We build camera drones for film crews and surveyors and sell them through specialist dealers, who also set them up and repair them.
We need a multi-rotor camera drone with a powered camera mount.

1. Volume: 500 a year.
2. It lifts cameras up to 2.5 kg, on the 1/4-20 tripod thread. Bodies are up to 150 mm wide and 90 mm high, reach 45 mm behind the thread, and have their centre of mass about 40 mm above the base. The everyday load is a 0.4 kg camcorder.
3. The camera tilts from 20° above level to straight down, and stays level while the aircraft banks 20° either way. Both movements reach 100° a second.
4. It flies for 12 minutes with the camcorder on the pack our dealers stock: 14.8 V, 6.6 Ah, 148 x 76 x 28.5 mm, 715 g. These packs swell with age.
5. If one motor or propeller stops at full payload, it stays level and lands under control.
6. It weighs under 5 kg with pack and camcorder. It travels ready to fly on a van shelf: at most 1.35 m across the turning propellers and 450 mm high, aerials included.
7. It lands on grass or gravel at 0.5 m/s with full payload, without damage and with the camera off the ground.
8. It works in dry weather. The pilot can read its heading by eye, also at dusk, and sees live pictures.
9. A leg or propeller is changed in the field with hand tools, a motor or arm at the dealer's bench.
10. Parts and labour stay under €1,500, for a dealer's price near €4,000. We are a small electronics and light machining shop. We have no dust extraction for carbon fibre, and any mould we pay for must be a plain two-half tool.

The designer's answer:

**What must stay in the air**

I budget 3.4 kg with the pack but no camera. The 0.4 kg camcorder makes it 3.8 kg, and a 2.5 kg camera 5.9 kg, or 58 N. The hard case is need 5: 58 N with one rotor dead, and the aircraft still level and not spinning.

The motor I size for gives 20 A x 0.0124 N m/A = 0.25 N m at its peak. That turns a 305 mm propeller at 6,600 rpm for about 13 N.

| Rotors | After one stops at 58 N | Verdict |
|---|---|---|
| 4 | Three can't balance lift, tilt and spin | Out |
| 6 | The opposite rotor must idle, and the other four carry 14.5 N each | Out: no control left, whatever the rotor size |
| 8 | The three left of the same hand carry 9.7 N each, the dead rotor's neighbours 10.7 N | Chosen |

Propeller size follows from flight time. The pack holds 14.8 x 6.6 = 98 Wh, and hovering on 305 mm propellers takes about 450 W, which gives 13 minutes. Power rises as diameter falls, so 254 mm propellers would need about 540 W and last 10.9 minutes.

The motors stand on a 450 mm radius, 344 mm apart. Each leans 3° about its arm, alternately left and right, so that its thrust adds to the yaw torque. The tips still pass 35 mm apart. The span is 2 x (450 + 152.5) = 1,205 mm.

**Where 2.5 kg of camera hangs**

A camera ahead of the hub can tip further up before it sees the propellers. But 2.5 kg moved 150 mm forward needs the 715 g pack 525 mm aft, and every change of camera shifts the balance. I hang the camera under the hub, with the pack between. Any payload then stays on the centreline, at the price of 286 mm from the floor to the arms.

**Arms and hub**

Eight 10 x 10 x 1 mm aluminium tubes lie between two 172 mm glass-epoxy plates. Two screws pass through each tube, and two more stand beside it at the rim. The outer holes lie at 44 or 47 mm from the centre, so a left-leaning arm can't go into a right-leaning place.

Landing loads the arms more than flight does, most of all when only two legs touch first. The legs' stiffness is estimated at 11 N/mm each. Stopping 5.9 kg from 0.5 m/s on two bare legs takes 0.5 x √(5.9 x 22,000) = 180 N, or 90 N a leg, while the rotors still carry the weight. At the lead slot, 68 mm out, that is 90 x (264 − 68) / 93 mm³ = 190 MPa, and this tube yields at about 170 MPa.

So a piece of rubber tube is tied under each foot, 20 mm outside, 10 mm inside and 20 mm long. At 70 Shore A I estimate it at 10 N/mm, which makes 5.2 N/mm with its leg. Two legs then take 0.5 x √(5.9 x 10,400) / 2 = 62 N each, and the arm sees 131 MPa at the slot. The tube gives 6 mm of its 10 mm bore. Were it twice as stiff, it would still be 72 N and 152 MPa. Further in, the plates share the bending, but how much isn't worked out. Without them, the screw hole 47 mm out would see 62 x (264 − 47) / 72 mm³ = 187 MPa, above the yield. Before release their share must be shown, or the leg arms get 1.5 mm walls, which makes 147 MPa.

**Keeping the camera level**

The aircraft itself turns for panning, so the mount needs only roll and pitch. Standard servos serve the cost aim. I count on a third of their stall torque as lasting.

| Axis | Needed | Direct servo | Chosen drive |
|---|---|---|---|
| Roll, at 25° | 24.5 N x 0.107 m x sin 25° = 1.1 N m, plus 0.1 for the mount | 0.6 N m: fails | 25 mm horn and link, at least 2.5:1: 1.48 N m |
| Pitch, straight down | 24.5 N x 0.009 m = 0.22 N m | 0.3 N m: little left for a badly placed camera | Toothed belt, 24:16: 0.45 N m |

The pitch drive holds a centre of mass up to 18 mm off the axis. The belt also lets the tray turn in its own bearings, so the servo's shaft doesn't carry the camera. At stall the belt pulls 118 N, against the 120 N that it bears.

The yoke is two 2 mm glass-epoxy plates, 22 mm apart. With 30 N hanging from it, the weakest section over the roll pin sees 15 N x 100 mm / 151 mm³ = 10 MPa, so carbon isn't needed for strength. The yoke's rounded shoulders let it roll 25° and pass about 1 mm under the battery bay.

The largest camera's upper rear corner swings at 66 mm radius with its thread at the back of the slot. The roll servo's tab is 70 mm above the pitch axis.

**Pieces, materials and processes**

| Pieces | Material | Process | What it asks of the shape |
|---|---|---|---|
| Centre, battery and yoke plates | FR4 | Routed | Flat, no bends |
| Arms | Aluminium 6063-T6 | Sawn, milled, anodised | Plain tube with holes |
| Legs, clips, dome holders, wedges, propellers | PA6-GF30 | Moulded | Two halves; cross holes are drilled |
| Dome | PETG | Thermoformed, trimmed, painted | Sloping sides |
| Motor bases and bells | Aluminium 6061-T6 | Turned, milled | Round, with a few holes |
| Motor cans; shafts | Steel 11SMnPb30; stainless 420 | Turned; shafts hardened and ground | Reliefs beside the ground seats |
| Propeller adapters | Aluminium 7075-T6 | Turned, milled | Round, with screw notches |
| Bearing plates, yoke blocks | Aluminium 6061-T6 | Milled | Plain blocks |
| Mount base, roll hanger | Aluminium 6061-T6 | Laser-cut, drilled | Flat |
| Tray | Aluminium 5052-H32 | Laser-cut, bent | Two bends |
| Circuit boards | FR4 | Etched, populated, reflowed | Flat |
| Bearing spacers; aerial loops | Brass; copper wire | Turned; bent | Plain rings; round wire |

Bought parts include the motors' electrical parts, bearings, servos, belt, pulleys, spacers, rubber tube for the foot pads, range sensor, radio and video units.

**Current, leads and signals**

Eight motors at 20 A draw 160 A at peak. So the pack feeds the power board through 8 AWG leads and a plug made for 150 A lasting and 200 A peak. The plug is tied to the right rear leg and is also the isolator. I fit no main fuse, because nothing may cut the pack off in flight.

Motor leads run inside the arms to eight controllers on the power board. The two camera servos run on 14.8 V and 5 V. They share one keyed plug, so the voltages can't be swapped.

The front arm is red, white strips light the side arms and a green one the tail. The video transmitter sits on the right rear arm.

A laser range sensor is tied to the right front arm, where its 2° beam passes beside the leg and clear of the camera. It measures from 200 mm, and on the ground it still stands 280 mm up. The flight board feeds and reads it.

**A pack that swells**

The bay is 32 mm high. Two foam strips fill the 3.5 mm above a new pack and give as it grows. The posts beside the pack are filled nylon, so no metal edge lies against its pouch.

**Assembly and repair**

1. Build each motor and screw it to its arm, after sliding the leg clips onto the four leg arms.
2. Stand the screws in the lower plate, lay the arms and dome holders over them, and close with the top plate.
3. Fit the power board, battery bay and flight board, then the legs, their pads and the range sensor.
4. Build the camera mount aside and hang it from the bay's posts.
5. Close the board stack, then fit the dome, the pack and, last, the propellers.

A leg comes off with two screws, a propeller with one locknut. Spare legs come with their pads tied on. The motor leads are soldered, so a motor needs an iron. For an arm, its nuts must also be reached under the power board, which is slow bench work.

**Check against the brief**

| Need | Verdict |
|---|---|
| 1. 500 a year | Not shown. The processes suit it: simple moulds, no special tooling for the plates. But it takes 4,000 motors a year, whose machine and bench hours have to be worked out |
| 2. 2.5 kg camera | Met on paper: 104 N of thrust for 58 N, and 173 mm inside the tray for a 150 mm body; to be tested |
| 3. Camera movement | Range met: 24° up to 90° down, roll 25° each way. At full roll, a 90 mm high camera clears the roll servo's horn at 20° up, but not at 24°, nor near 75° down with its thread at the back of the slot. At the needed 20° of roll it clears there by only 0.6 mm, so the slots' back ends must move 4 mm forward. Speeds of 175 and 120° a second to be tested |
| 4. 12 minutes | To be tested: it uses 92% of the pack, which shortens the pack's life. To spare it, 330 mm propellers on longer arms must follow: about 416 W, or 85%, still within 1.35 m |
| 5. One rotor out | Thrust suffices, 10.7 N of 13 at peak. That is just above the 10.4 N that a motor gives for good at 0.2 N m, so it must land at once; control to be tested |
| 6. Mass and size | Size met: 1,205 mm of 1,350 across, 416 mm of 450 high at the aerial. Mass of 3.8 kg is an estimate, to be weighed |
| 7. Landing | To be tested, as is the pads' stiffness. On level ground each leg takes 0.5 x √(5.9 x 20,800) / 4 = 44 N. If only two legs touch first, each takes 62 N, against buckling estimated near 88 N, and the arm sees 131 MPa at its lead slot, below its yield; its screw hole stays open. The level tray's screw is 41 mm off the floor |
| 8. Dry weather, heading, pictures | Motors and servos are unsealed, which dry weather allows; visibility and picture link to be tested |
| 9. Repair | Met for legs, propellers and motors; both rear legs also need new cable ties. Changing an arm is to be tested |
| 10. Cost | Not costed. Plain tube, flat FR4, standard servos and two-half moulds serve it, but a priced parts list and a timed build must confirm the €1,500. Routing FR4 sheds glass dust, which needs extraction too, so the plates must be bought in routed |

Weak spots, of which I accept the first:
- Full payload draws about 65 A, which leaves some 6 minutes.
- The camera must be levelled before landing. About 60° down, the camcorder's hood reaches 99 mm below the pitch axis, which stands only 95 mm up, so it would touch the floor. Straight down it is 9 mm off, which grass or gravel fills, and a longer camera would touch there too. The flight board therefore levels it by itself on every landing, by the range sensor, from the first aircraft sold; from what height is still to be tested.
- The front propeller's far tip stands only 25° above a level lens, so a wide lens tipped up will see it. At the needed 20° up, it lies within 5° of the lens's axis. This stays open: the buyer must say whether film crews can use such shots, or else the camera must hang lower or further forward.

design.py (build123d, millimetres) builds the pieces and their assembly, and ends with product, the parts list, where each made piece names the folder of its shop programs. Its other words: bodies: what moves as one, the first standing still; joins: how the copies of a body hold; joints: a tree, each at 0 in the pose drawn; loops: pins that close a linkage; couples: gears, screws, belts and cables; cables: drawn only; order: each copy with the way it comes from, and how far; show: about six seconds of the product at work; yearly: how many are made in a year; spec: the ratings, loads, sizes and flows of such a product; drives: what moves each axis; tools: tool points with their payload; balances: it walks, flies, swims or balances. Part 1 of 3:

FILE: design.py
"""Eight-rotor camera aircraft with a two-axis camera mount. The red arm points forward (+y); arms count clockwise."""
import math

from build123d import *


# ---- Arms and centre plates (x along an arm, from the hub's axis; z from the middle of the arms)
ARM_HEIGHT, ARMS = 266, 8  # the height is above the feet's underside, which stands on pads
SECTOR = 360 / ARMS
TUBE, TUBE_WALL = 10, 1
ARM_ROOT, MOTOR_RADIUS, ARM_TIP = 20, 450, 470
M2_CLEAR, M25_CLEAR, M3_CLEAR, EDGE_BREAK = 2.2, 2.7, 3.2, 0.3
STACK_PITCH = 45  # hole square of the stacked boards
CW, CCW = -1, 1  # a rotor's hand, seen from above
INNER_SCREW, OUTER_SCREW = STACK_PITCH / math.sqrt(2), {CW: 44, CCW: 47}  # an arm fits only the places of its own hand
MOTOR_PITCH, MOTOR_CROSS_PITCH, MOTOR_CLEAR, ACCESS_D = 19, 25, 3.4, 7.5
SPOT_FACE_D, SPOT_FACE_Z = 6.2, -2  # the seats of the motor's screws, square to its axis and measured from its base
LEAD_SLOT, SLOT_BREAK, LEAD_ENTRY, LEAD_EXIT, MOTOR_LEAD = (12, 7), 0.4, 423, 68, 2.2
SLEEVE, LEAD_LOOP = (4.8, 5.8), [(439.5, 10.5, 8.4), (432, 18, 4), (443, 26, -14), (420, -2, -27), (429, -2, -5), (428, 0, 1), (410, 0, 0)]  # the loop's control points
HUB_LOOP = [(82, 0, 0), (72, -1.5, 0), (68, 3, -0.5), (65, 10, -1.5), (58.5, 10, -0.5), (57.5, 9.5, 8)]
PLATE_R, PLATE_T, PLATE_BORE = 86, 1.6, 32
PLATE_FACE = TUBE / 2 + PLATE_T
RIM_SCREW = (81, 6.6)
POST_X, POST_Y = 63, 42
HOLDER_R = math.hypot(POST_X, POST_Y)
HOLDER_SPREAD = math.degrees(math.atan2(POST_Y, POST_X)) - SECTOR / 2
HOLDER_X, HOLDER_Y = HOLDER_R * math.cos(math.radians(HOLDER_SPREAD)), HOLDER_R * math.sin(math.radians(HOLDER_SPREAD))
HOLDER_BOSS, HOLDER_WEB, HOLDER_NOSE, DOME_PILOT = 7, 2, 4.6, 1.8
POWER_SPACER_R, POWER_SPACER = 62, 10
WIRE_WINDOW, WIRE_WINDOW_AT = (22, 8), (57, 10)

# ---- Motor (z from the underside of its base)
CANT, WEDGE, WEDGE_BORE = 3, (28, TUBE, 1.2), 8.2
PEG, PEG_AT, PEG_HOLE = (1.8, 0.9), (5.4, 2.7), 2  # keys the wedge to its arm
MOTOR_D, CAN_BORE, CAN_Z = 35, 33, (8.5, 31)
MAGNET_SEAT = 32  # the can's bore behind the magnets, where its wall returns their flux
BASE_FOOT_D, BASE_RIM_D, BASE_H, BASE_FLOOR, BASE_WELL = 30, 34.5, 8, 5, (15, 30)
SCALLOP_R, SCALLOP_AT, SCALLOP_H = 6, 17, 6
STEM_D, STEM_BORE, STEM_TOP, STEM_COLLAR = 11, 7.5, 27, 13
B623, B624, B684 = (3, 5.2, 10, 4), (4, 6.9, 13, 5), (4, 5.6, 9, 4)  # bore, inner ring, outside, width
STATOR_D, STATOR_Z, SLOTS, TOOTH, POLES, AIR_GAP, COIL_END = 28, (11, 26), 12, 2.2, 14, 0.3, 2.2
BOND, GRIP = 0.04, 0.01  # play of a bonded seat; interference of a bearing's seat
BELL_UNDER, BELL_TOP, BELL_TOP_D, BELL_NOSE_D, BOSS_D, BOSS_TOP = 29, 35, 21, 5.4, 9, 39.5
SHAFT_SEAT_D, SHAFT_D = B624[0] + 0.004, B684[0] - 0.01  # 4 k5 in the lower bearing, which locates; 4 g6 in the upper one, which floats
SHOULDER_D, FLOAT, RELIEF = 5, 0.3, (3.7, 0.9)  # the shaft between its bearings, the room under the upper one, and the grinding reliefs
BELL_BORE, SHAFT_Z, CLIP_GROOVE = 3.97, (-2, BOSS_TOP), (3.2, 0.65)  # groove for DIN 6799 3.2
WAVE_WASHER, WAVE_FREE = (4.1, 5.6, 0.8), 1.5  # bore, outside and fitted height; it preloads both bearings
BELL_NOSE = STEM_TOP + WAVE_WASHER[2]
VENTS, VENT_D, VENT_R = 6, 4, 13
GRUB, GRUB_Z, NECK = (2, 2.5), (BELL_TOP + BOSS_TOP) / 2, (3.4, 2.2)  # the grub screw seats in the shaft's neck
ADAPTER_D, ADAPTER_TOP, ADAPTER_SCREW_R, ADAPTER_NOTCH, ADAPTER_LEDGE = 20, 41.5, 7.5, 4.6, 37.5
PROP_SEAT_D, STUD_D, STUD_TOP, LEAD_IN = 5, 4, 58, 0.3
HUB_D, HUB_H = 13, 5.5
TRAILING_EDGE = 0.9  # the thinnest that filled nylon fills
PROP_R, PROP_PITCH = 152.5, 114
# radius, width, thickness; the root sections carry their own blade angle
BLADE = [(4, 9.5, 4.4, 2), (12, 12.5, 4.4, 12), (28, 19, 3.5, 25), (50, 27, 2.8), (75, 30, 2.3), (100, 27, 1.9), (124, 21, 1.6), (142, 13, 1.4), (PROP_R, 5, 1.3)]
AEROFOIL = [(-0.15, 0.72), (0.15, 1), (0.36, 0.88), (0.47, 0.55)]  # share of the width from the middle, share of the thickness
BELLY = (0.5, 0.25)  # share of the thickness that lies under the chord, at the root and further out

# ---- Dome
DOME_R, DOME_WALL, DOME_HEM, DOME_EAR, DOME_EAR_W, DOME_SKIRT = 88, 1, 3, -4, 14, 17
DOME_SHOULDER, DOME_TOP, DOME_ROOF, DOME_CROWN_R, DOME_DRAFT = (53, 76), 94, 24, 70, 2
DOME_NOTCH = (11, 5.5)
HOLDER_ANGLES = (SECTOR / 2, -SECTOR / 2, 180 + SECTOR / 2, 180 - SECTOR / 2)

# ---- Legs (x along the arm, y up)
CLIP_AT, CLIP_W, CLIP_WALL, CLIP_DROP, CLIP_SCREW_Z, CLIP_SLIT, CLIP_EAR = (103, 144.5), 6, 2.5, 16, -12, 4.7, 3
CLIP_BORE, CLIP_LEAD_IN = TUBE + 0.1, 0.5
LEG_T, RAIL, RUNG, RUNG_T, TONGUE_T, STOP_W, HEAD_BAR, DRAFT = 10, 3.2, 2.5, 9, 4, 4, 4, 1
HEAD_RELIEF = (31, 3.6)  # cable ties pass between the leg's head and the arm
FOOT, FOOT_WALL, FOOT_R = (22, 11), 1.6, 264
FOOT_PAD = (10, 20, 20)  # bore, outside and length of the rubber tube across each foot; about as soft as the leg
FOOT_Z = FOOT[1] / 2 - ARM_HEIGHT
RAIL_TOP, RAIL_FOOT, LATTICE_END = (109, 134), (FOOT_R - 3, FOOT_R + 0.6), -226
SHIN_Z, ANKLE_RAIL, ANKLE_T = -175, 2.2, 7.5  # from this height the rails thin down to the foot
ANKLE_END, ANKLE_WEB = -256, 2.4  # the ankle is cored to a web
RUNG_FIRST, RUNG_PITCH, RUNGS, RUNG_ANGLES = -33, 21.5, 9, (40, -8)

# ---- Boards
PCB, POWER_R, RECESS_W, RECESS_FROM, DAMPER_HOLE = 1.6, 79, 18, 47, 10
POWER_Z = PLATE_FACE + POWER_SPACER
CONTROLLER_X, CONTROLLER_W, STANDOFF = (37, 82), 24, 2.5  # each controller stands this far above the power board, on its pins
CONTROLLER_Z = POWER_Z + PCB + STANDOFF
CAP_AT, CAP_PITCH, CAP_HOLE = (41.5, 1.6), 3.5, 0.8
PHASE_X, PHASE_Y, PHASE_HOLE = (49.5, 57.5, 65.5), 7, 1.7
PHASE_PADS = {CW: (1, 2, 0), CCW: (0, 2, 1)}  # the pad of each motor lead; two change places to reverse the motor
SUPPLY_PINS, SUPPLY_PIN, SUPPLY_HOLE, SUPPLY_PAD, PIN_TAIL = ((40.2, -9.3), (40.2, 9.3)), (2, 3.6), 2.2, 4.2, 2.6  # plus and minus; pin and collar
HEADER_PITCH, HEADER_PIN, BUS_AT, BUS_HOLE, BUS_PAD = 2.54, 0.64, (71.9, -10.5), 1, 1.7  # clock and data on the recess's ledge
BUS_PINS = [(BUS_AT[0] + side * HEADER_PITCH / 2, BUS_AT[1]) for side in (-1, 1)]
BATTERY_WAY, BATTERY_PAD_Y, BATTERY_HOLE, BATTERY_LEAD = SECTOR / 2, (8, -8), 4.6, 6.3  # the 8 AWG leads leave between arms 2 and 3
AUX_PADS, AUX_HOLE = ((54, 15), (58, 15)), 1.1  # plus and minus beside each recess
LINK_SOCKET = 50  # radius of the flight board's socket, between arms 1 and 2
FLIGHT_SOCKET, RIBBON_SOCKET, GPS_SOCKET, HEADER_AT = (21, 4), (0, 20), (21, 0), 21  # on the stacked boards
STACK_SIDE, DAMPER, STACK_SPACERS = 50, (8, 15), (30, 20)  # a servo plug needs 23 to come off its pins
FLIGHT_Z = PLATE_FACE + DAMPER[1]
NAVI_Z = FLIGHT_Z + PCB + STACK_SPACERS[0]
GPS_Z = NAVI_Z + PCB + STACK_SPACERS[1]
BUZZER_SPACER = 15

# ---- Battery bay
POSTS, BAY, BATTERY, STRAP, STRAP_NOTCH = (10, 32, 16), (148, 94), (148, 76, 28.5), (16, 1.5), (17, 2)
FOAM, FOAM_Y = (100, 6, 5), 34  # squeezed to 3.5 by a new pack, and gives as it swells
BAY_TOP = -PLATE_FACE - POSTS[0] - PLATE_T
BAY_FLOOR = BAY_TOP - POSTS[1] - PLATE_T
STAR, STAR_WEB = (50, 30), 6
RECEIVER, RECEIVER_Y, RECEIVER_TIES = (31, 14, 46), -44, (11, -41)
BATTERY_PLUG, PLUG_Z, PLUG_TIES = (25, 12.5, 56), -72, (5, 14)  # the ties hold the aircraft's half; the pack's half pulls off downward

# ---- Camera mount
CROSS_T, CROSS_W, CROSS_HUB, CROSS_EYE = 4, 6, 20, 10
CROSS_Z = BAY_FLOOR - POSTS[2] - CROSS_T
ROLL_Z, PITCH_Z, PITCH_POSE = -93, -191, 19
HANGER_T, HANGER_HEAD, HANGER_STEM, HANGER_END, HANGER_SCREW_Y = 5, (18, 6), 9, -99, 6
YOKE_OUT, YOKE_IN, YOKE_TOP, YOKE_UNDER, YOKE_END = 107.5, 93.5, -85, -100.5, -212
YOKE_R_OUT, YOKE_R_IN, YOKE_T, YOKE_GAP, YOKE_TAB = 38, 22, 2, 22, (22, -120.5)
UPRIGHT_X, CORNER_Z, BRACE_X, BLOCK_SCREW, PIN_WINDOW = (YOKE_OUT + YOKE_IN) / 2, -115, -60, 14, 6
CARRIER, CARRIER_SCREW, SPACER = (32, 14), 12, (5, 3.1, 2.5)
BLOCK_LIP, BLOCK_LIP_D, SERVO_BLOCK_TOP = 1.5, 7.5, -110
SERVO, SERVO_LUG, SERVO_HOLES, SERVO_SHAFT, SERVO_PLAY = (40, 20, 26), (56, 2.5), (24.5, 5), 10, 0.6  # standard servo; the seats take cases to 41 x 21
SERVO_TOP, SERVO_BOSS, SPLINE, SERVO_CASE_SCREW, SERVO_LUG_D = 7.5, 9, (5.8, 25, 12), (13.5, 7.5), 4.5
SERVO_SEAMS, SEAM, LEAD_NOTCH, TAKE_UP = (-21, -4), 0.4, (2, 4.4), 1.2
ROLL_SERVO = (52, -105)
SERVO_STANDOFF = SERVO[2] - YOKE_GAP - YOKE_T
HORN, HORN_T, BALL, ANCHOR_X = 25, 2.5, (4.8, 6), 59
LINK_Y = SERVO[2] - YOKE_GAP / 2 + SPLINE[2] + BALL[1] / 2
BELT_PITCH, BELT_TEETH, BELT_W, BELT_T, TEETH, BELT_X = 3, 56, 6, 1.3, (16, 24), -89.25  # GT3; the servo slides 0.75 each way on its lugs to tighten the belt
PITCH_D = [n * BELT_PITCH / math.pi for n in TEETH]
TIP_D = [d - 0.76 for d in PITCH_D]
BELT_FREE = (BELT_TEETH - sum(TEETH) / 2) * BELT_PITCH
BELT_SPAN = (BELT_FREE + math.sqrt(BELT_FREE ** 2 - 2 * (PITCH_D[1] - PITCH_D[0]) ** 2)) / 4
PITCH_SERVO_Z = PITCH_Z + BELT_SPAN - SERVO_SHAFT
TRAY_X, TRAY_DROP, TRAY_W, TRAY_T, TRAY_BEND, CHEEK_R, PULLEY_SCREW = (-85, 92.5), 51, 50, 2, 2, 12, 6.5
TRIPOD_D, TRIPOD_SLOT, TRIPOD_SLOTS = 6.35, (20, 6.6), (-20, 2, 24)  # 1/4-20 tripod screw
CAMERA_X, LENS_Z, LENS_D, HOOD = 2, -10, 64, (106, 84, 12, 3)

# ---- Lights and video link
STRIP_X, STRIP_LENGTH, STRIP_T, LEDS, TAIL_SLEEVE = 116, 300, 1.2, 18, 3
TRANSMITTER, TRANSMITTER_AT, TRANSMITTER_CAP, SMA_X = (26, 12, 47), (sum(CLIP_AT) / 2, 3), 7, 8
MAST, LOBE_R, LOBE_WIRE, LOBE_ANGLE, LOBE_TILT, LOBE_BEND, LOBE_HUB = 55, 62, 1, 100, 50, 1.5, 3.5
PLUG_WAIST, TIE, TIE_HEAD, TIE_SLANT = 9, (2.5, 0.8), (4, 3.5), 25
RANGE_SENSOR, RANGE_ARM, RANGE_X = (35, 21, 12.5), 2, 172.5  # it looks down beside the leg, clear of the camera

BOTTOM, TOP = (Align.CENTER, Align.CENTER, Align.MIN), (Align.CENTER, Align.CENTER, Align.MAX)


# ---- Sketches that several pieces share
def polar(radius, angle):
    return radius * math.cos(math.radians(angle)), radius * math.sin(math.radians(angle))


def corners(x, y):
    return [(x, y), (-x, y), (-x, -y), (x, -y)]


def half_section(*points):
    """A turned outline, as (radius, z) points."""
    with BuildSketch(Plane.XZ) as section:
        Polygon(*points, align=None)
    return section.sketch


def circles(d, points=((0, 0),), plane=Plane.XY):
    with BuildSketch(plane) as sketch:
        with Locations(*points):
            Circle(d / 2)
    return sketch.sketch


def rounded(width, height, radius, at=(0, 0), plane=Plane.XY):
    with BuildSketch(plane) as sketch:
        with Locations(at):
            RectangleRounded(width, height, radius)
    return sketch.sketch


def hexagon(across_flats, z=0):
    with BuildSketch(Plane.XY.offset(z)) as sketch:
        RegularPolygon(across_flats / 2, 6, major_radius=False)
    return sketch.sketch


def two_circle_outline(r1, r2, span, plane=Plane.XY):
    """Two circles on the x axis and their common tangents."""
    angle = math.degrees(math.acos((r1 - r2) / span))
    (x1, y1), (x2, y2) = polar(r1, angle), polar(r2, angle)
    with BuildSketch(plane) as sketch:
        with BuildLine():
            ThreePointArc((x1, y1), (-r1, 0), (x1, -y1))
            Line((x1, -y1), (span + x2, -y2))
            ThreePointArc((span + x2, -y2), (span + r2, 0), (span + x2, y2))
            Line((span + x2, y2), (x1, y1))
        make_face()
    return sketch.sketch


# ---- Frame
def motor_seat(hand):
    """The underside of the motor's base, in the arm's coordinates; the cant adds to the rotor's yaw torque."""
    return Pos(MOTOR_RADIUS, 0, TUBE / 2 + WEDGE[2]) * Rot(hand * CANT, 0, 0)


def peg_hole(hand):
    return MOTOR_RADIUS + hand * PEG_AT[0], hand * PEG_AT[1]


def arm_tube(hand):
    with BuildPart() as arm:
        with BuildSketch(Plane.YZ.offset(ARM_ROOT)):
            Rectangle(TUBE, TUBE)
            Rectangle(TUBE - 2 * TUBE_WALL, TUBE - 2 * TUBE_WALL, mode=Mode.SUBTRACT)
        extrude(amount=ARM_TIP - ARM_ROOT)
        chamfer([edge for end in arm.faces().filter_by(Axis.X) for edge in end.outer_wire().edges()], EDGE_BREAK)
        motor_screws = [(MOTOR_RADIUS + x, y) for x, y in BASE_SCREWS[:2]]
        with Locations((INNER_SCREW, 0), (OUTER_SCREW[hand], 0)):
            Hole(M3_CLEAR / 2)
        with Locations((MOTOR_RADIUS, 0)):
            Hole(ACCESS_D / 2)
        extrude(circles(MOTOR_CLEAR, motor_screws), TUBE, mode=Mode.SUBTRACT)
        extrude(circles(ACCESS_D, motor_screws), -TUBE, mode=Mode.SUBTRACT)
        mouths = arm.edges().filter_by(GeomType.CIRCLE).group_by(Axis.Z)[0]
        chamfer(mouths.group_by(SortBy.RADIUS)[-1], EDGE_BREAK)
        extrude(circles(SPOT_FACE_D, BASE_SCREWS[:2], Plane(motor_seat(hand)).offset(SPOT_FACE_Z)), -TUBE_WALL, mode=Mode.SUBTRACT)
        extrude(circles(PEG_HOLE, [peg_hole(hand)]), TUBE, mode=Mode.SUBTRACT)
        # The leads enter underneath, and leave through the left wall; both slots are chamfered
        for plane in (Plane.XY.shift_origin((LEAD_ENTRY, 0, 0)), Plane.XZ.shift_origin((LEAD_EXIT, 0, 0))):
            with BuildSketch(plane):
                SlotOverall(*LEAD_SLOT)
            extrude(amount=-TUBE, mode=Mode.SUBTRACT)
            chamfer(arm.edges(Select.LAST).group_by(Axis(plane.origin, plane.z_dir))[0], SLOT_BREAK)
    return arm.part


def make_arm():
    return arm_tube(CW)


def make_leg_arm():
    return arm_tube(CCW)


def make_centre_plate():
    with BuildPart() as plate:
        with BuildSketch():
            Circle(PLATE_R)
            Circle(PLATE_BORE / 2, mode=Mode.SUBTRACT)
            for hand, first in ((CW, 0), (CCW, SECTOR)):
                with PolarLocations(OUTER_SCREW[hand], ARMS // 2, first):
                    Circle(M3_CLEAR / 2, mode=Mode.SUBTRACT)
            with PolarLocations(0, ARMS):
                with Locations((INNER_SCREW, 0), RIM_SCREW, (RIM_SCREW[0], -RIM_SCREW[1])):
                    Circle(M3_CLEAR / 2, mode=Mode.SUBTRACT)
                with Locations(WIRE_WINDOW_AT):
                    SlotOverall(*WIRE_WINDOW, mode=Mode.SUBTRACT)
            with PolarLocations(0, ARMS, SECTOR / 2):
                with Locations((POWER_SPACER_R, 0), (HOLDER_X, HOLDER_Y), (HOLDER_X, -HOLDER_Y)):
                    Circle(M3_CLEAR / 2, mode=Mode.SUBTRACT)
        extrude(amount=PLATE_T)
    return plate.part


def dome_radius(z):
    return DOME_R + (DOME_SKIRT - z) * math.tan(math.radians(DOME_DRAFT))


HOLDER_REACH = dome_radius(0) - DOME_WALL - 0.1


def make_dome_holder(drilled=True):
    """Sets the gap between the plates, and takes a dome screw in its nose."""
    with BuildPart() as holder:
        with BuildSketch():
            with Locations((HOLDER_X, 0)):
                Rectangle(HOLDER_WEB, 2 * HOLDER_Y)
            with Locations((HOLDER_X, HOLDER_Y), (HOLDER_X, -HOLDER_Y)):
                Circle(HOLDER_BOSS / 2)
        extrude(amount=TUBE / 2, both=True, taper=DRAFT)
        extrude(circles(HOLDER_NOSE, plane=Plane.YZ.offset(HOLDER_X)), HOLDER_REACH - HOLDER_X)
        with Locations((HOLDER_X, HOLDER_Y), (HOLDER_X, -HOLDER_Y)):
            Hole(M3_CLEAR / 2)
        if drilled:
            extrude(circles(DOME_PILOT, plane=Plane.YZ.offset(HOLDER_REACH)), -TUBE * 2, mode=Mode.SUBTRACT)
    return holder.part


def octagon(radius, z):
    with BuildSketch(Plane.XY.offset(z)) as sketch:
        RegularPolygon(radius, ARMS)
    return sketch.sketch


def dome_body(inset, foot):
    """A round skirt that runs into eight facets under a low roof, with a ridge over each arm."""
    r_skirt, z_skirt = DOME_R - inset, DOME_SKIRT - 0.3 * inset
    r_top, z_top = DOME_SHOULDER[0] - 0.7 * inset, DOME_SHOULDER[1] - 0.8 * inset
    with BuildPart() as body:
        loft([circles(2 * r_skirt, plane=Plane.XY.offset(z_skirt)), octagon(r_top, z_top)], ruled=True)
        loft([octagon(r_top, z_top), Vertex(0, 0, z_top + r_top * math.tan(math.radians(DOME_ROOF)))], ruled=True)
        revolve(half_section((0, foot), (dome_radius(foot) - inset, foot), (r_skirt, z_skirt), (0, z_skirt)), Axis.Z)
        crown, centre = DOME_CROWN_R - inset, DOME_TOP - DOME_CROWN_R
        x, z = polar(crown, 90 - DOME_ROOF)
        with BuildSketch(Plane.XZ):
            with BuildLine():
                RadiusArc((0, centre + crown), (x, centre + z), crown)
                Polyline((x, centre + z), (x, 2 * DOME_TOP), (0, 2 * DOME_TOP), (0, centre + crown))
            make_face()
        revolve(axis=Axis.Z, mode=Mode.SUBTRACT)
    return body.part


def make_dome():
    with BuildPart() as dome:
        add(dome_body(0, DOME_EAR))
        add(dome_body(DOME_WALL, DOME_EAR - 1), mode=Mode.SUBTRACT)
        # The hem is trimmed back, except for an ear at each holder
        with BuildSketch(Plane.XY.offset(DOME_HEM)):
            Circle(DOME_R + 5)
            for angle in HOLDER_ANGLES:
                with Locations(Rot(0, 0, angle) * Pos(DOME_R, 0)):
                    Rectangle(20, DOME_EAR_W, mode=Mode.SUBTRACT)
        extrude(amount=DOME_EAR - DOME_HEM, mode=Mode.SUBTRACT)
        with BuildSketch(Plane.XY.offset(DOME_NOTCH[1])):
            with PolarLocations(DOME_R, ARMS):
                Rectangle(10, DOME_NOTCH[0])
        extrude(amount=-TUBE, mode=Mode.SUBTRACT)
        for angle in HOLDER_ANGLES:
            extrude(circles(2.4, plane=Plane(origin=(0, 0, 0), z_dir=(*polar(1, angle), 0))), DOME_R + 5, mode=Mode.SUBTRACT)
    return dome.part


def rail_x(rail, z):
    """The middle of a leg's inner (0) or outer (1) rail at that height."""
    return RAIL_TOP[rail] + (RAIL_FOOT[rail] - RAIL_TOP[rail]) * (z + TUBE / 2) / (FOOT_Z + TUBE / 2)


def rail_lean(rail):
    return math.degrees(math.atan2(RAIL_FOOT[rail] - RAIL_TOP[rail], -FOOT_Z - TUBE / 2))


def rail_edge(rail, side, *heights):
    """Points on a rail's inboard (side -1) or outboard edge."""
    thick = lambda z: RAIL - (RAIL - ANKLE_RAIL) * max(0, (z - SHIN_Z) / (FOOT_Z - SHIN_Z))
    return [(rail_x(rail, z) + side * thick(z) / 2 / math.cos(math.radians(rail_lean(rail))), z) for z in heights]


def ellipse(width, height, at, z):
    with BuildSketch(Plane.XY.offset(z)) as sketch:
        with Locations(at):
            Ellipse(width / 2, height / 2)
    return sketch.sketch


def make_leg():
    """A lattice of two rails and zigzag rungs, with an oval ring for a foot; it parts on z = 0."""
    top, head, ankle, room = -TUBE / 2, -TUBE / 2 - HEAD_RELIEF[1] - HEAD_BAR, FOOT_Z + 2.5, CLIP_W / 2 + 0.3
    lean = ANKLE_T * math.tan(math.radians(DRAFT))
    with BuildPart() as leg:
        with BuildSketch():
            Polygon((CLIP_AT[0] + room, top), (CLIP_AT[0] + room, head), *rail_edge(0, -1, head, SHIN_Z, ankle), *rail_edge(1, 1, ankle, SHIN_Z, head),
                    (CLIP_AT[1] - room, head), (CLIP_AT[1] - room, top), align=None)
            Polygon(*rail_edge(0, 1, head, SHIN_Z, ANKLE_END), *rail_edge(1, -1, ANKLE_END, SHIN_Z, head), align=None, mode=Mode.SUBTRACT)
            with Locations((sum(CLIP_AT) / 2, top)):
                RectangleRounded(HEAD_RELIEF[0], 2 * HEAD_RELIEF[1], 0.5, mode=Mode.SUBTRACT)
        extrude(amount=LEG_T / 2, both=True, taper=DRAFT)
        with BuildSketch():
            Polygon(*[(rail_x(rail, z), z) for rail, z in ((0, LATTICE_END), (0, ankle), (1, ankle), (1, LATTICE_END))], align=None)
        extrude(amount=ANKLE_WEB / 2, both=True)
        with BuildSketch():
            for k in range(RUNGS):
                z, angle = RUNG_FIRST - k * RUNG_PITCH, RUNG_ANGLES[k % 2]
                with Locations(((rail_x(0, z) + rail_x(1, z)) / 2, z)):
                    Rectangle(RAIL_TOP[1] - RAIL_TOP[0] + 10, RUNG, rotation=angle)
            Polygon(*[(rail_x(rail, z), z) for rail, z in ((0, head), (0, LATTICE_END), (1, LATTICE_END), (1, head))], align=None, mode=Mode.INTERSECT)
        extrude(amount=RUNG_T / 2, both=True, taper=DRAFT)
        with BuildSketch(Plane.YZ):
            Polygon((SHIN_Z, LEG_T / 2), (FOOT_Z, LEG_T / 2), (FOOT_Z, ANKLE_T / 2), align=None)
            mirror(about=Plane.XZ)
        extrude(amount=2 * FOOT_R, both=True, mode=Mode.SUBTRACT)
        # A tongue for each clip, and a stop beyond it
        middle, height = (top - CLIP_DROP) / 2, CLIP_DROP + top
        with BuildSketch():
            with Locations(*[(x, middle) for x in CLIP_AT]):
                Rectangle(2 * room + 2, height)
        extrude(amount=TONGUE_T / 2, both=True)
        with BuildSketch():
            with Locations((CLIP_AT[0] - room - STOP_W / 2, middle), (CLIP_AT[1] + room + STOP_W / 2, middle)):
                Rectangle(STOP_W, height)
        extrude(amount=LEG_T / 2, both=True, taper=DRAFT)
        for side in (1, -1):
            loft([ellipse(*FOOT, (FOOT_R, FOOT_Z), 0), ellipse(FOOT[0] - lean, FOOT[1] - lean, (FOOT_R, FOOT_Z), side * (ANKLE_T + 0.8) / 2)])
        eye = (FOOT[0] - 2 * FOOT_WALL, FOOT[1] - 2 * FOOT_WALL)
        for side in (1, -1):
            loft([ellipse(*eye, (FOOT_R, FOOT_Z), 0), ellipse(eye[0] + 2 * lean, eye[1] + 2 * lean, (FOOT_R, FOOT_Z), side * ANKLE_T)], mode=Mode.SUBTRACT)
        with Locations(*[(x, CLIP_SCREW_Z) for x in CLIP_AT]):
            Hole(M25_CLEAR / 2)
    return leg.part


def make_leg_clip(drilled=True):
    """A slit collar round the arm (z along it); its screw draws the ears onto the leg's tongue and the collar onto the tube."""
    with BuildPart() as clip:
        with BuildSketch():
            RectangleRounded(TUBE + 2 * CLIP_WALL, TUBE + 2 * CLIP_WALL, CLIP_WALL)
            Rectangle(CLIP_SLIT + 2 * CLIP_EAR, CLIP_DROP, align=(Align.CENTER, Align.MAX))
            Rectangle(CLIP_BORE, CLIP_BORE, mode=Mode.SUBTRACT)
            Rectangle(CLIP_SLIT, CLIP_DROP, align=(Align.CENTER, Align.MAX), mode=Mode.SUBTRACT)
        extrude(amount=CLIP_W / 2, both=True)
        for side in (1, -1):
            with BuildSketch(Plane.XY.offset(side * CLIP_W / 2)):
                Rectangle(CLIP_BORE + 2 * CLIP_LEAD_IN, CLIP_BORE + 2 * CLIP_LEAD_IN)
            extrude(amount=-side * CLIP_LEAD_IN, taper=45, mode=Mode.SUBTRACT)
        if drilled:
            extrude(circles(M25_CLEAR, [(CLIP_SCREW_Z, 0)], Plane.YZ), TUBE, both=True, mode=Mode.SUBTRACT)
    return clip.part


def star_windows():
    """Eight triangular windows between the spokes of a star, as corner lists."""
    (x, y), web = STAR, STAR_WEB / 2
    slant = math.hypot(x, y)
    low = [((web * slant + web * x) / y, web), (x, web), (x, y - web * slant / x)]
    high = [(web, (web * slant + web * y) / x), (x - web * slant / y, y), (web, y)]
    return [[(sx * px, sy * py) for px, py in window[::sx * sy]] for window in (low, high) for sx, sy in corners(1, 1)]


def make_battery_plate():
    """The strap lies in a notch at each end, and the receiver in one at the back."""
    with BuildPart() as plate:
        with BuildSketch():
            RectangleRounded(*BAY, 5)
            with Locations((0, RECEIVER_Y - RECEIVER[1] / 2)):
                RectangleRounded(RECEIVER[0] + 0.4, RECEIVER[1], 1.6, mode=Mode.SUBTRACT)
            with GridLocations(BAY[0], 0, 2, 1):
                RectangleRounded(2 * STRAP_NOTCH[1], STRAP_NOTCH[0], 0.5, mode=Mode.SUBTRACT)
            for window in star_windows():
                with BuildSketch(mode=Mode.SUBTRACT) as cut:
                    Polygon(*window, align=None)
                    fillet(cut.vertices(), 2)
            with Locations(*corners(POST_X, POST_Y), *corners(*RECEIVER_TIES)[:2]):
                Circle(M3_CLEAR / 2, mode=Mode.SUBTRACT)
        extrude(amount=PLATE_T)
    return plate.part


# ---- Rotor drive
def make_wedge():
    """Cants the motor; turned end for end, it serves the other hand, and its peg lets it lie only the way that suits the arm."""
    length, width, thick = WEDGE
    with BuildPart() as wedge:
        with BuildSketch():
            RectangleRounded(length, width, 1.5)
            Circle(WEDGE_BORE / 2, mode=Mode.SUBTRACT)
            with GridLocations(MOTOR_PITCH, 0, 2, 1):
                Circle(MOTOR_CLEAR / 2, mode=Mode.SUBTRACT)
        extrude(amount=2 * thick)
        split(bisect_by=Plane(Pos(0, 0, thick) * Rot(CANT, 0, 0)), keep=Keep.BOTTOM)
        extrude(circles(PEG[0], [PEG_AT]), -PEG[1])
    return wedge.part


BASE_SCREWS = [(MOTOR_PITCH / 2, 0), (-MOTOR_PITCH / 2, 0), (0, MOTOR_CROSS_PITCH / 2), (0, -MOTOR_CROSS_PITCH / 2)]
UPPER_BEARING_Z = STEM_TOP - B684[3]


def base_radius(z):
    return (BASE_FOOT_D + (BASE_RIM_D - BASE_FOOT_D) * z / BASE_H) / 2


BASE_FOOT = [(base_radius(EDGE_BREAK) - EDGE_BREAK, 0), (base_radius(EDGE_BREAK), EDGE_BREAK)]
BASE_RIM = [(base_radius(BASE_H - EDGE_BREAK), BASE_H - EDGE_BREAK), (base_radius(BASE_H - EDGE_BREAK) - EDGE_BREAK, BASE_H)]


def make_motor_base():
    """Foot and rim are chamfered; tumbling breaks the edges of the scallops."""
    low, high, stem = (B624[2] - GRIP) / 2, (B684[2] - GRIP) / 2, (STEM_D - BOND) / 2
    with BuildPart() as base:
        revolve(half_section(
            (low + LEAD_IN, 0), *BASE_FOOT, *BASE_RIM, (BASE_WELL[1] / 2, BASE_H), (BASE_WELL[1] / 2, BASE_FLOOR),
            (BASE_WELL[0] / 2, BASE_FLOOR), (BASE_WELL[0] / 2, BASE_H), (STEM_COLLAR / 2, BASE_H), (STEM_COLLAR / 2, STATOR_Z[0]), (stem, STATOR_Z[0]),
            (stem, STEM_TOP - LEAD_IN), (stem - LEAD_IN, STEM_TOP), (high + LEAD_IN, STEM_TOP), (high, STEM_TOP - LEAD_IN), (high, UPPER_BEARING_Z),
            (STEM_BORE / 2, UPPER_BEARING_Z), (STEM_BORE / 2, B624[3]), (low, B624[3]), (low, LEAD_IN)), Axis.Z)
        with BuildSketch():
            with PolarLocations(SCALLOP_AT, 4, 45):
                Circle(SCALLOP_R)
        extrude(amount=SCALLOP_H, mode=Mode.SUBTRACT)
        extrude(circles(3, BASE_SCREWS), BASE_FLOOR, mode=Mode.SUBTRACT)
    return base.part


CAN_STEP = [(CAN_BORE / 2 + LEAD_IN, CAN_Z[1]), (CAN_BORE / 2, CAN_Z[1] - LEAD_IN),
            (CAN_BORE / 2, STATOR_Z[1] + (CAN_BORE - MAGNET_SEAT) / 2), (MAGNET_SEAT / 2, STATOR_Z[1])]


def make_motor_can():
    """Its top is bored out for the bell's spigot."""
    with BuildPart() as can:
        revolve(half_section((MAGNET_SEAT / 2, CAN_Z[0]), (MOTOR_D / 2, CAN_Z[0]), (MOTOR_D / 2, CAN_Z[1]), *CAN_STEP), Axis.Z)
    return can.part


ADAPTER_SCREWS = [polar(ADAPTER_SCREW_R, 60 + 120 * k) for k in range(3)]
VENT_POINTS = [polar(VENT_R, 30 + 360 * k / VENTS) for k in range(VENTS)]
BELL_OUTLINE = [(BELL_NOSE_D / 2, BELL_NOSE), (BELL_NOSE_D / 2, BELL_UNDER), ((CAN_BORE - BOND) / 2, BELL_UNDER), ((CAN_BORE - BOND) / 2, CAN_Z[1]),
                (MOTOR_D / 2, CAN_Z[1]), (MOTOR_D / 2, CAN_Z[1] + 0.5), (BELL_TOP_D / 2, BELL_TOP), (BOSS_D / 2, BELL_TOP),
                (BOSS_D / 2, BOSS_TOP - LEAD_IN), (BOSS_D / 2 - LEAD_IN, BOSS_TOP)]


def make_motor_bell():
    """It is pressed onto the shaft until the punch on its boss meets the shaft's end. The nose bears on the wave washer, and the boss centres the adapter."""
    bore = BELL_BORE / 2
    with BuildPart() as bell:
        revolve(half_section((bore, BELL_NOSE + LEAD_IN), (bore + LEAD_IN, BELL_NOSE), *BELL_OUTLINE, (bore, BOSS_TOP)), Axis.Z)
        with Locations(*VENT_POINTS):
            Hole(VENT_D / 2)
        with Locations(*ADAPTER_SCREWS):
            Hole(1)
        extrude(circles(GRUB[0], [(0, GRUB_Z)], Plane.YZ), BOSS_D, mode=Mode.SUBTRACT)
    return bell.part


SHOULDERS = (B624[3], UPPER_BEARING_Z - FLOAT)
SHAFT_GROOVES = [(CLIP_GROOVE[0], -CLIP_GROOVE[1], 0), (RELIEF[0], SHOULDERS[0] - RELIEF[1], SHOULDERS[0]),
                 (RELIEF[0], SHOULDERS[1], SHOULDERS[1] + RELIEF[1]), (NECK[0], GRUB_Z - NECK[1] / 2, GRUB_Z + NECK[1] / 2)]  # diameter, from, to


def make_motor_shaft():
    """The lower bearing is pressed up to its shoulder, and the clip behind it takes the thrust; the upper bearing floats clear of the other shoulder."""
    seat, middle, r, (low, high) = SHAFT_SEAT_D / 2, SHOULDER_D / 2, SHAFT_D / 2, SHAFT_Z
    with BuildPart() as shaft:
        revolve(half_section((0, low), (seat - LEAD_IN, low), (seat, low + LEAD_IN), (seat, SHOULDERS[0]), (middle, SHOULDERS[0]), (middle, SHOULDERS[1]), (r, SHOULDERS[1]),
                             (r, high - LEAD_IN), (r - LEAD_IN, high), (0, high)), Axis.Z)
        for d, start, end in SHAFT_GROOVES:
            revolve(half_section((d / 2, start), (SHOULDER_D, start), (SHOULDER_D, end), (d / 2, end)), Axis.Z, mode=Mode.SUBTRACT)
    return shaft.part


SOCKET_D, SOCKET_TOP, SEAT_TOP = BOSS_D + 0.05, BOSS_TOP + 0.2, ADAPTER_TOP + HUB_H - 1


def make_prop_adapter():
    seat, stud = (PROP_SEAT_D - 0.05) / 2, STUD_D / 2
    with BuildPart() as adapter:
        revolve(half_section((SOCKET_D / 2 + LEAD_IN, BELL_TOP), (ADAPTER_D / 2, BELL_TOP), (ADAPTER_D / 2, ADAPTER_TOP - LEAD_IN), (ADAPTER_D / 2 - LEAD_IN, ADAPTER_TOP),
                             (seat, ADAPTER_TOP), (seat, SEAT_TOP - 0.5), (stud, SEAT_TOP), (stud, STUD_TOP - 0.5), (stud - 0.5, STUD_TOP), (0, STUD_TOP),
                             (0, SOCKET_TOP), (SOCKET_D / 2, SOCKET_TOP), (SOCKET_D / 2, BELL_TOP + LEAD_IN)), Axis.Z)
        with BuildSketch(Plane.XY.offset(ADAPTER_LEDGE)):
            with PolarLocations(ADAPTER_SCREW_R + 3, 3, 60):
                SlotCenterToCenter(6, ADAPTER_NOTCH)
        extrude(amount=ADAPTER_TOP - ADAPTER_LEDGE, mode=Mode.SUBTRACT)
        extrude(circles(M2_CLEAR, ADAPTER_SCREWS), ADAPTER_TOP, mode=Mode.SUBTRACT)
    return adapter.part


def blade_slope(row):
    return math.tan(math.radians(row[3])) if len(row) > 3 else PROP_PITCH / (2 * math.pi * row[0])


def blade_section(row, hand):
    """An aerofoil with a round nose; hand 1 turns anticlockwise and leads with +y."""
    radius, width, thick = row[:3]
    angle = math.atan(blade_slope(row))
    point = lambda u, rise: (hand * (u * width - rise * math.sin(angle)), u * width * math.tan(angle) + rise * math.cos(angle))
    edge, under = TRAILING_EDGE / 2, thick * BELLY[radius > HUB_D]
    tail = edge / width - 0.5
    back = [point(u, share * (thick - under)) for u, share in AEROFOIL]
    belly = [point(u, -max(share * under, edge * min(1, 1.5 * share))) for u, share in AEROFOIL[::-1]]
    with BuildSketch(Plane.YZ.offset(radius)) as section:
        with BuildLine():
            Spline(point(tail, edge), *back, point(0.5, 0), *belly, point(tail, -edge))
            ThreePointArc(point(tail, -edge), point(-0.5, 0), point(tail, edge))
        make_face()
    return section.sketch


def propeller(hand, bored=True):
    with BuildPart() as blade:
        loft([blade_section(row, hand) for row in BLADE])
    with BuildPart() as prop:
        Cylinder(HUB_D / 2, HUB_H)
        with PolarLocations(0, 2):
            add(blade.part)
        if bored:
            Hole(PROP_SEAT_D / 2)
    return prop.part


def make_propeller_cw():
    return propeller(-1)


def make_propeller_ccw():
    return propeller(1)


def make_stator():
    with BuildPart() as stator:
        with BuildSketch(Plane.XY.offset(STATOR_Z[0])):
            Circle(STATOR_D / 2)
            Circle(STATOR_D / 2 - 1, mode=Mode.SUBTRACT)
            with PolarLocations(STATOR_D / 2, SLOTS, 180 / SLOTS):
                Rectangle(3, 1.6, mode=Mode.SUBTRACT)
            with PolarLocations(STATOR_D / 2 - 4, SLOTS):
                Rectangle(7, TOOTH)
            Circle(STEM_D / 2 + 2)
            Circle(STEM_D / 2, mode=Mode.SUBTRACT)
        extrude(amount=STATOR_Z[1] - STATOR_Z[0])
    return stator.part


COIL_R = (STEM_D / 2 + 2.2, STATOR_D / 2 - 1.4)


def make_winding():
    """A coil on each tooth, and the ring of their connections underneath."""
    height, middle = STATOR_Z[1] - STATOR_Z[0], sum(STATOR_Z) / 2
    with BuildPart() as coil:
        loft([rounded(r / 2, height + 2 * COIL_END, 1.5, (0, middle), Plane.YZ.offset(r)) for r in COIL_R])
        with Locations((COIL_R[0], 0, middle)):
            Box(STATOR_D, TOOTH, height, mode=Mode.SUBTRACT)
    with BuildPart() as winding:
        with PolarLocations(0, SLOTS):
            add(coil.part)
        low = STATOR_Z[0] - COIL_END
        revolve(half_section((9, low - 0.6), (11.5, low - 0.6), (11.5, low + 0.6), (9, low + 0.6)), Axis.Z)
    return winding.part


def make_magnets():
    """Arc magnets on their spacing ring."""
    with BuildPart() as magnets:
        with BuildSketch(Plane.XY.offset(STATOR_Z[0])):
            Circle((MAGNET_SEAT - BOND) / 2)
            Circle(STATOR_D / 2 + AIR_GAP, mode=Mode.SUBTRACT)
        extrude(amount=BELL_UNDER - STATOR_Z[0])
        with BuildSketch(Plane.XY.offset(STATOR_Z[0])):
            with PolarLocations(MAGNET_SEAT / 2, POLES):
                Rectangle(6, 1.4)
        extrude(amount=STATOR_Z[1] - STATOR_Z[0], mode=Mode.SUBTRACT)
        extrude(circles(MAGNET_SEAT - 2, plane=Plane.XY.offset(STATOR_Z[1] + 0.5)), BELL_UNDER, mode=Mode.SUBTRACT)
    return magnets.part


def lead_loop(control_points):
    """A way of a motor's three leads, in the arm's coordinates."""
    with BuildLine() as loop:
        Bezier(*control_points)
    return loop.edge()


def sleeve_along(loop):
    with BuildPart() as sleeve:
        with BuildSketch(Plane(loop @ 0, z_dir=loop % 0)):
            Circle(SLEEVE[1] / 2)
            Circle(SLEEVE[0] / 2, mode=Mode.SUBTRACT)
        sweep(path=loop)
    return sleeve.part


def make_lead_sleeve():
    """Out of the inboard scallop, round the arm's left side and through the oval hole underneath."""
    return sleeve_along(lead_loop(LEAD_LOOP))


def make_hub_sleeve():
    """Out of the arm's left wall, and up through the top plate's window."""
    return sleeve_along(lead_loop(HUB_LOOP))


# ---- Boards
STACK_HOLES = corners(STACK_PITCH / 2, STACK_PITCH / 2)
CAP_HOLES = [(CAP_AT[0], CAP_AT[1] + side * CAP_PITCH / 2) for side in (-1, 1)]
BATTERY_PADS = [polar(y, BATTERY_WAY + 90) for y in BATTERY_PAD_Y]


def make_power_board():
    """A star: each controller lies over a recess, and the dampers and signal leads pass through it."""
    with BuildPart() as board:
        with BuildSketch():
            Circle(POWER_R)
            with PolarLocations(0, ARMS):
                with Locations((RECESS_FROM + POWER_R / 2, 0)):
                    RectangleRounded(POWER_R, RECESS_W, 1, mode=Mode.SUBTRACT)
                with Locations(*SUPPLY_PINS):
                    Circle(SUPPLY_HOLE / 2, mode=Mode.SUBTRACT)
                with Locations(*BUS_PINS):
                    Circle(BUS_HOLE / 2, mode=Mode.SUBTRACT)
                with Locations(*AUX_PADS):
                    Circle(AUX_HOLE / 2, mode=Mode.SUBTRACT)
            with PolarLocations(INNER_SCREW, ARMS):
                Circle(DAMPER_HOLE / 2, mode=Mode.SUBTRACT)
            with PolarLocations(POWER_SPACER_R, ARMS, SECTOR / 2):
                Circle(M3_CLEAR / 2, mode=Mode.SUBTRACT)
            with Locations(*BATTERY_PADS):
                Circle(BATTERY_HOLE / 2, mode=Mode.SUBTRACT)
        extrude(amount=PCB)
    return board.part


def make_motor_controller():
    with BuildPart() as board:
        with BuildSketch():
            with Locations((sum(CONTROLLER_X) / 2, 0)):
                RectangleRounded(CONTROLLER_X[1] - CONTROLLER_X[0], CONTROLLER_W, 1)
            with Locations(*CAP_HOLES):
                Circle(CAP_HOLE / 2, mode=Mode.SUBTRACT)
            with Locations(*[(x, PHASE_Y) for x in PHASE_X]):
                Circle(PHASE_HOLE / 2, mode=Mode.SUBTRACT)
            with Locations(*SUPPLY_PINS):
                Circle(SUPPLY_HOLE / 2, mode=Mode.SUBTRACT)
            with Locations(*BUS_PINS):
                Circle(BUS_HOLE / 2, mode=Mode.SUBTRACT)
        extrude(amount=PCB)
    return board.part


def make_supply_pin():
    """Its collar keeps the two boards apart; each end is soldered from its board's outer face."""
    with BuildPart() as pin:
        Cylinder(SUPPLY_PIN[0] / 2, STANDOFF + 2 * PIN_TAIL)
        chamfer(pin.edges().filter_by(GeomType.CIRCLE), LEAD_IN)
        Cylinder(SUPPLY_PIN[1] / 2, STANDOFF)
    return pin.part


def make_bus_header():
    with BuildPart() as header:
        Box(2 * HEADER_PITCH, HEADER_PITCH, STANDOFF)
        with GridLocations(HEADER_PITCH, 0, 2, 1):
            Box(HEADER_PIN, HEADER_PIN, STANDOFF + 2 * PIN_TAIL)
    return header.part


def stack_board():
    with BuildPart() as board:
        with BuildSketch():
            RectangleRounded(STACK_SIDE, STACK_SIDE, 2.5)
            with Locations(*STACK_HOLES):
                Circle(M3_CLEAR / 2, mode=Mode.SUBTRACT)
        extrude(amount=PCB)
    return board.part


def make_flight_board():
    return stack_board()


def make_navigation_board():
    return stack_board()


def make_satellite_receiver():
    with BuildPart() as module:
        add(stack_board())
        extrude(rounded(25, 25, 2, plane=Plane.XY.offset(PCB)), 4)
        extrude(rounded(17, 22, 0.5), -2.5)
    return module.part


def make_capacitor():
    with BuildPart() as capacitor:
        Cylinder(4, 15, align=BOTTOM)
        fillet(capacitor.edges().sort_by(Axis.Z)[-1], 0.6)
        extrude(circles(0.7, corners(0, CAP_PITCH / 2)[1:3]), -PCB - 0.8)
    return capacitor.part

def make_buzzer():
    """On its small carrier board, with the screw hole at the origin."""
    with BuildPart() as buzzer:
        extrude(rounded(14, 22, 2, (0, -7)), -PCB)
        extrude(circles(12, [(0, -11)]), 9)
        Hole(M3_CLEAR / 2)
        extrude(circles(2, [(0, -11)], Plane.XY.offset(9)), -1, mode=Mode.SUBTRACT)
    return buzzer.part


# ---- Camera mount
EAR_Y, EAR_TAP, ANCHOR_Z = LINK_Y + BALL[1] / 2, 14, CROSS_Z + CROSS_T / 2
HANGER_SCREWS = [(0, HANGER_SCREW_Y), (0, -HANGER_SCREW_Y)]


def mount_base_outline():
    with BuildSketch() as outline:
        for x, y in corners(POST_X, POST_Y)[:2]:
            Rectangle(2 * HOLDER_R, CROSS_W, rotation=math.degrees(math.atan2(y, x)))
        Circle(CROSS_HUB / 2)
        with Locations(*corners(POST_X, POST_Y)):
            Circle(CROSS_EYE / 2)
        Polygon((ANCHOR_X - 2, EAR_Y), (POST_X + 2, EAR_Y), (POST_X + 2, POST_Y), (ANCHOR_X - 2, EAR_Y + 4), align=None)  # ear for the roll link
    return outline.sketch


def make_mount_base():
    with BuildPart() as base:
        extrude(mount_base_outline(), CROSS_T)
        with Locations(*corners(POST_X, POST_Y)):
            Hole(M3_CLEAR / 2)
        with Locations(*HANGER_SCREWS):
            Hole(M25_CLEAR / 2)
        extrude(circles(2, [(ANCHOR_X, CROSS_T / 2)], Plane.XZ.offset(-EAR_Y)), -EAR_TAP, mode=Mode.SUBTRACT)
    return base.part


def hanger_outline():
    """Across is the aircraft's y; the roll axis is at height 0."""
    top, (width, depth) = CROSS_Z - ROLL_Z, HANGER_HEAD
    with BuildSketch() as outline:
        with Locations((0, top - depth / 2)):
            Rectangle(width, depth)
        with Locations((0, (top + HANGER_END - ROLL_Z) / 2)):
            Rectangle(HANGER_STEM, top - HANGER_END + ROLL_Z)
        fillet([v for v in outline.vertices() if abs(v.Y - top + depth) < 0.1 and abs(v.X) < width / 2 - 1], 2.5)
    return outline.sketch


def make_roll_hanger():
    top = CROSS_Z - ROLL_Z
    with BuildPart() as hanger:
        extrude(hanger_outline(), HANGER_T / 2, both=True)
        extrude(circles(3, plane=Plane.YZ), HANGER_STEM, both=True, mode=Mode.SUBTRACT)
        extrude(circles(2.5, [(y, 0) for _, y in HANGER_SCREWS], Plane.XZ.offset(-top)), HANGER_HEAD[1] + 2, mode=Mode.SUBTRACT)
        extrude(circles(2.5, plane=Plane.XZ), ROLL_Z - HANGER_END, mode=Mode.SUBTRACT)
    return hanger.part


def make_bearing_plate():
    with BuildPart() as plate:
        with BuildSketch():
            RectangleRounded(*CARRIER, 3)
            Circle((B623[2] - GRIP) / 2, mode=Mode.SUBTRACT)
            with GridLocations(2 * CARRIER_SCREW, 0, 2, 1):
                Circle(1.5, mode=Mode.SUBTRACT)
        extrude(amount=B623[3])
        chamfer(plate.edges().filter_by(GeomType.CIRCLE).group_by(Axis.Z)[-1].sort_by(SortBy.RADIUS)[-1], LEAD_IN)
    return plate.part


def make_bearing_spacer():
    with BuildPart() as spacer:
        Cylinder(SPACER[0] / 2, SPACER[2], align=BOTTOM)
        Hole(SPACER[1] / 2)
    return spacer.part


BRACES = [(BRACE_X, ROLL_Z), (UPRIGHT_X, CORNER_Z)]
CARRIER_SCREWS = [(CARRIER_SCREW, ROLL_Z), (-CARRIER_SCREW, ROLL_Z)]
YOKE_SCREWS = [*BRACES, (-UPRIGHT_X, CORNER_Z), *[(x, PITCH_Z + z) for x, z in corners(UPRIGHT_X, BLOCK_SCREW)]]
LUG_HOLES = corners(*SERVO_HOLES)
ROLL_LUGS = [(ROLL_SERVO[0] + x, ROLL_SERVO[1] + z) for x, z in LUG_HOLES]
CASE_SCREWS = [(ROLL_SERVO[0] + side * SERVO_CASE_SCREW[0], ROLL_SERVO[1] + SERVO_CASE_SCREW[1]) for side in (-1, 1)]


def yoke_outline(tab):
    """An inverted U, in the aircraft's x and z; the front plate has a tab for the roll servo."""
    right = [(YOKE_IN, YOKE_TAB[1], 4), (*YOKE_TAB, 4), (YOKE_TAB[0], YOKE_UNDER, 4)] if tab else [(YOKE_IN, YOKE_UNDER, YOKE_R_IN)]
    turns = [(-YOKE_OUT, YOKE_END, 1), (-YOKE_IN, YOKE_END, 1), (-YOKE_IN, YOKE_UNDER, YOKE_R_IN), *right[::-1], (YOKE_IN, YOKE_END, 1), (YOKE_OUT, YOKE_END, 1),
             (YOKE_OUT, YOKE_TOP, YOKE_R_OUT), (-YOKE_OUT, YOKE_TOP, YOKE_R_OUT)]
    with BuildSketch() as outline:
        Polygon(*[turn[:2] for turn in turns], align=None)
        for x, z, radius in turns:
            fillet(outline.vertices().sort_by_distance((x, z, 0))[0], radius)
    return outline.sketch


def yoke_plate(front):
    with BuildPart() as plate:
        extrude(yoke_outline(front), YOKE_T)
        with Locations(*CARRIER_SCREWS, *YOKE_SCREWS, *ROLL_LUGS * front):
            Hole(M3_CLEAR / 2)
        with Locations((0, ROLL_Z)):
            Hole(PIN_WINDOW / 2)
        if front:
            extrude(rounded(SERVO[0] + 2 * SERVO_PLAY, SERVO[1] + 2 * SERVO_PLAY, 1.6, ROLL_SERVO), YOKE_T, mode=Mode.SUBTRACT)
            # A notch lets the servo's lead pass with its case
            extrude(rounded(2 * LEAD_NOTCH[0], LEAD_NOTCH[1], 1, (ROLL_SERVO[0] - SERVO[0] / 2 - SERVO_PLAY, ROLL_SERVO[1])), YOKE_T, mode=Mode.SUBTRACT)
        else:
            with Locations(*CASE_SCREWS):
                Hole(M2_CLEAR / 2)
    return plate.part


def make_yoke_front():
    return yoke_plate(True)


def make_yoke_rear():
    return yoke_plate(False)


BLOCK_T = YOKE_OUT - YOKE_IN
BLOCK_HALF, BLOCK_TAP = PITCH_SERVO_Z - SERVO[0] / 2 - TAKE_UP - PITCH_Z, 7
BLOCK_LUGS = [(y, PITCH_SERVO_Z - SERVO_HOLES[0] - PITCH_Z) for y in (-SERVO_HOLES[1], SERVO_HOLES[1])]
SERVO_BLOCK = (PITCH_SERVO_Z + SERVO[0] / 2 + TAKE_UP - CORNER_Z, SERVO_BLOCK_TOP - CORNER_Z)
SERVO_BLOCK_LUGS = [(y, PITCH_SERVO_Z + SERVO_HOLES[0] - CORNER_Z) for y, _ in BLOCK_LUGS]


def yoke_block(low, high, lugs, screws):
    """Fills the gap between the yoke plates: x across the gap, y up, z outward from its inner face."""
    with BuildPart() as block:
        extrude(rounded(YOKE_GAP, high - low, 0.5, (0, (high + low) / 2)), BLOCK_T)
        with Locations(*lugs):
            Hole(1.5)
        points = [(y, BLOCK_T / 2) for y in screws]
        extrude(circles(2.5, points, Plane.YZ), YOKE_GAP, both=True, mode=Mode.SUBTRACT)
        for side in (1, -1):
            extrude(circles(3, points, Plane.YZ.offset(side * YOKE_GAP / 2)), -side * BLOCK_TAP, mode=Mode.SUBTRACT)
    return block.part


def make_pitch_block():
    seat = (B623[2] - GRIP) / 2
    with BuildPart() as block:
        add(yoke_block(YOKE_END - PITCH_Z, BLOCK_HALF, BLOCK_LUGS, (BLOCK_SCREW, -BLOCK_SCREW)))
        revolve(half_section((0, 0), (BLOCK_LIP_D / 2, 0), (BLOCK_LIP_D / 2, BLOCK_LIP), (seat, BLOCK_LIP), (seat, BLOCK_T - LEAD_IN), (seat + LEAD_IN, BLOCK_T),
                             (0, BLOCK_T)), Axis.Z, mode=Mode.SUBTRACT)
    return block.part


def make_servo_block():
    return yoke_block(*SERVO_BLOCK, SERVO_BLOCK_LUGS, (0,))


CHEEK_FOOT = TRAY_DROP - 8


def cheek_outline(plane=Plane.XY):
    """From the bend's side up to the round top about the pivot, which is the origin."""
    reach = math.hypot(TRAY_W / 2, CHEEK_FOOT)
    x, y = polar(CHEEK_R, math.degrees(math.acos(CHEEK_R / reach) - math.atan2(CHEEK_FOOT, TRAY_W / 2)))
    with BuildSketch(plane) as cheek:
        with BuildLine():
            Polyline((-x, y), (-TRAY_W / 2, -CHEEK_FOOT), (-TRAY_W / 2, -TRAY_DROP), (TRAY_W / 2, -TRAY_DROP), (TRAY_W / 2, -CHEEK_FOOT), (x, y))
            ThreePointArc((x, y), (0, CHEEK_R), (-x, y))
        make_face()
    return cheek.sketch


PULLEY_SCREWS = [(PULLEY_SCREW, 0), (-PULLEY_SCREW, 0)]


def make_tray():
    """The pitch axis is x."""
    width, middle = TRAY_X[1] - TRAY_X[0], sum(TRAY_X) / 2
    with BuildPart() as tray:
        with BuildSketch(Plane.XZ):
            with Locations((middle, 0)):
                RectangleRounded(width, 2 * TRAY_DROP, TRAY_BEND + TRAY_T)
                RectangleRounded(width - 2 * TRAY_T, 2 * (TRAY_DROP - TRAY_T), TRAY_BEND, mode=Mode.SUBTRACT)
        extrude(amount=TRAY_W, both=True)
        extrude(cheek_outline(Plane.YZ), width, both=True, mode=Mode.INTERSECT)
        extrude(circles(M3_CLEAR, plane=Plane.YZ), width, both=True, mode=Mode.SUBTRACT)
        extrude(circles(M2_CLEAR, PULLEY_SCREWS, Plane.YZ), -width, mode=Mode.SUBTRACT)
        with BuildSketch():
            with Locations(*[(x, 0) for x in TRIPOD_SLOTS]):
                SlotOverall(*TRIPOD_SLOT, rotation=90)
        extrude(amount=-TRAY_DROP, mode=Mode.SUBTRACT)
    return tray.part


def make_servo():
    """The lugs' underside is z = 0, the output points to +z at x = SERVO_SHAFT."""
    with BuildPart() as servo:
        extrude(rounded(*SERVO[:2], 1.6, plane=Plane.XY.offset(-SERVO[2])), SERVO[2] + SERVO_TOP)
        extrude(rounded(SERVO_LUG[0], SERVO[1] - 1.6, 1.5), SERVO_LUG[1])
        extrude(circles(13, [(SERVO_SHAFT, 0)]), SERVO_BOSS)
        with Locations(*LUG_HOLES):
            Hole(SERVO_LUG_D / 2)
        extrude(circles(SPLINE[0] + 0.1, [(SERVO_SHAFT, 0)]), SERVO_BOSS, mode=Mode.SUBTRACT)
        extrude(circles(2, corners(*SERVO_CASE_SCREW), Plane.XY.offset(-SERVO[2])), 6, mode=Mode.SUBTRACT)
        # The seams of the case's three parts, and a round plug in the bottom
        with BuildSketch(*[Plane.XY.offset(z) for z in SERVO_SEAMS]):
            Rectangle(SERVO[0] + 1, SERVO[1] + 1)
            RectangleRounded(SERVO[0] - 2 * SEAM, SERVO[1] - 2 * SEAM, 1.2, mode=Mode.SUBTRACT)
        extrude(amount=SEAM, mode=Mode.SUBTRACT)
        extrude(circles(7, [(SERVO_SHAFT, 0)], Plane.XY.offset(-SERVO[2])), 0.6, mode=Mode.SUBTRACT)
    return servo.part


def spline_outline(z):
    with BuildSketch(Plane.XY.offset(z)) as outline:
        Polygon(*[polar(SPLINE[0] / 2 - 0.3 * (k % 2), 180 * k / SPLINE[1]) for k in range(2 * SPLINE[1])], align=None)
    return outline.sketch


def make_servo_output():
    with BuildPart() as output:
        Cylinder(SPLINE[0] / 2, SERVO_BOSS, align=BOTTOM)
        extrude(spline_outline(SERVO_BOSS), SPLINE[2] - SERVO_BOSS)
        extrude(circles(3, plane=Plane.XY.offset(SPLINE[2])), -8, mode=Mode.SUBTRACT)
    return output.part


HORN_TOP = SPLINE[2] + 1


def make_servo_horn():
    with BuildPart() as horn:
        extrude(two_circle_outline(4.5, 2.6, HORN, Plane.XY.offset(SPLINE[2])), -HORN_T)
        extrude(circles(9, plane=Plane.XY.offset(SPLINE[2])), HORN_TOP - SPLINE[2])
        extrude(spline_outline(SPLINE[2]), -HORN_T, mode=Mode.SUBTRACT)
        Hole(M3_CLEAR / 2)
        with Locations((HORN, 0)):
            Hole(1)
    return horn.part


ROLL_SHAFT = (ROLL_SERVO[0] - SERVO_SHAFT, ROLL_SERVO[1])
HORN_BALL = (ROLL_SHAFT[0] + HORN, ROLL_SHAFT[1])
BASE_BALL = (ANCHOR_X, ANCHOR_Z)
LINK = math.dist(HORN_BALL, BASE_BALL)
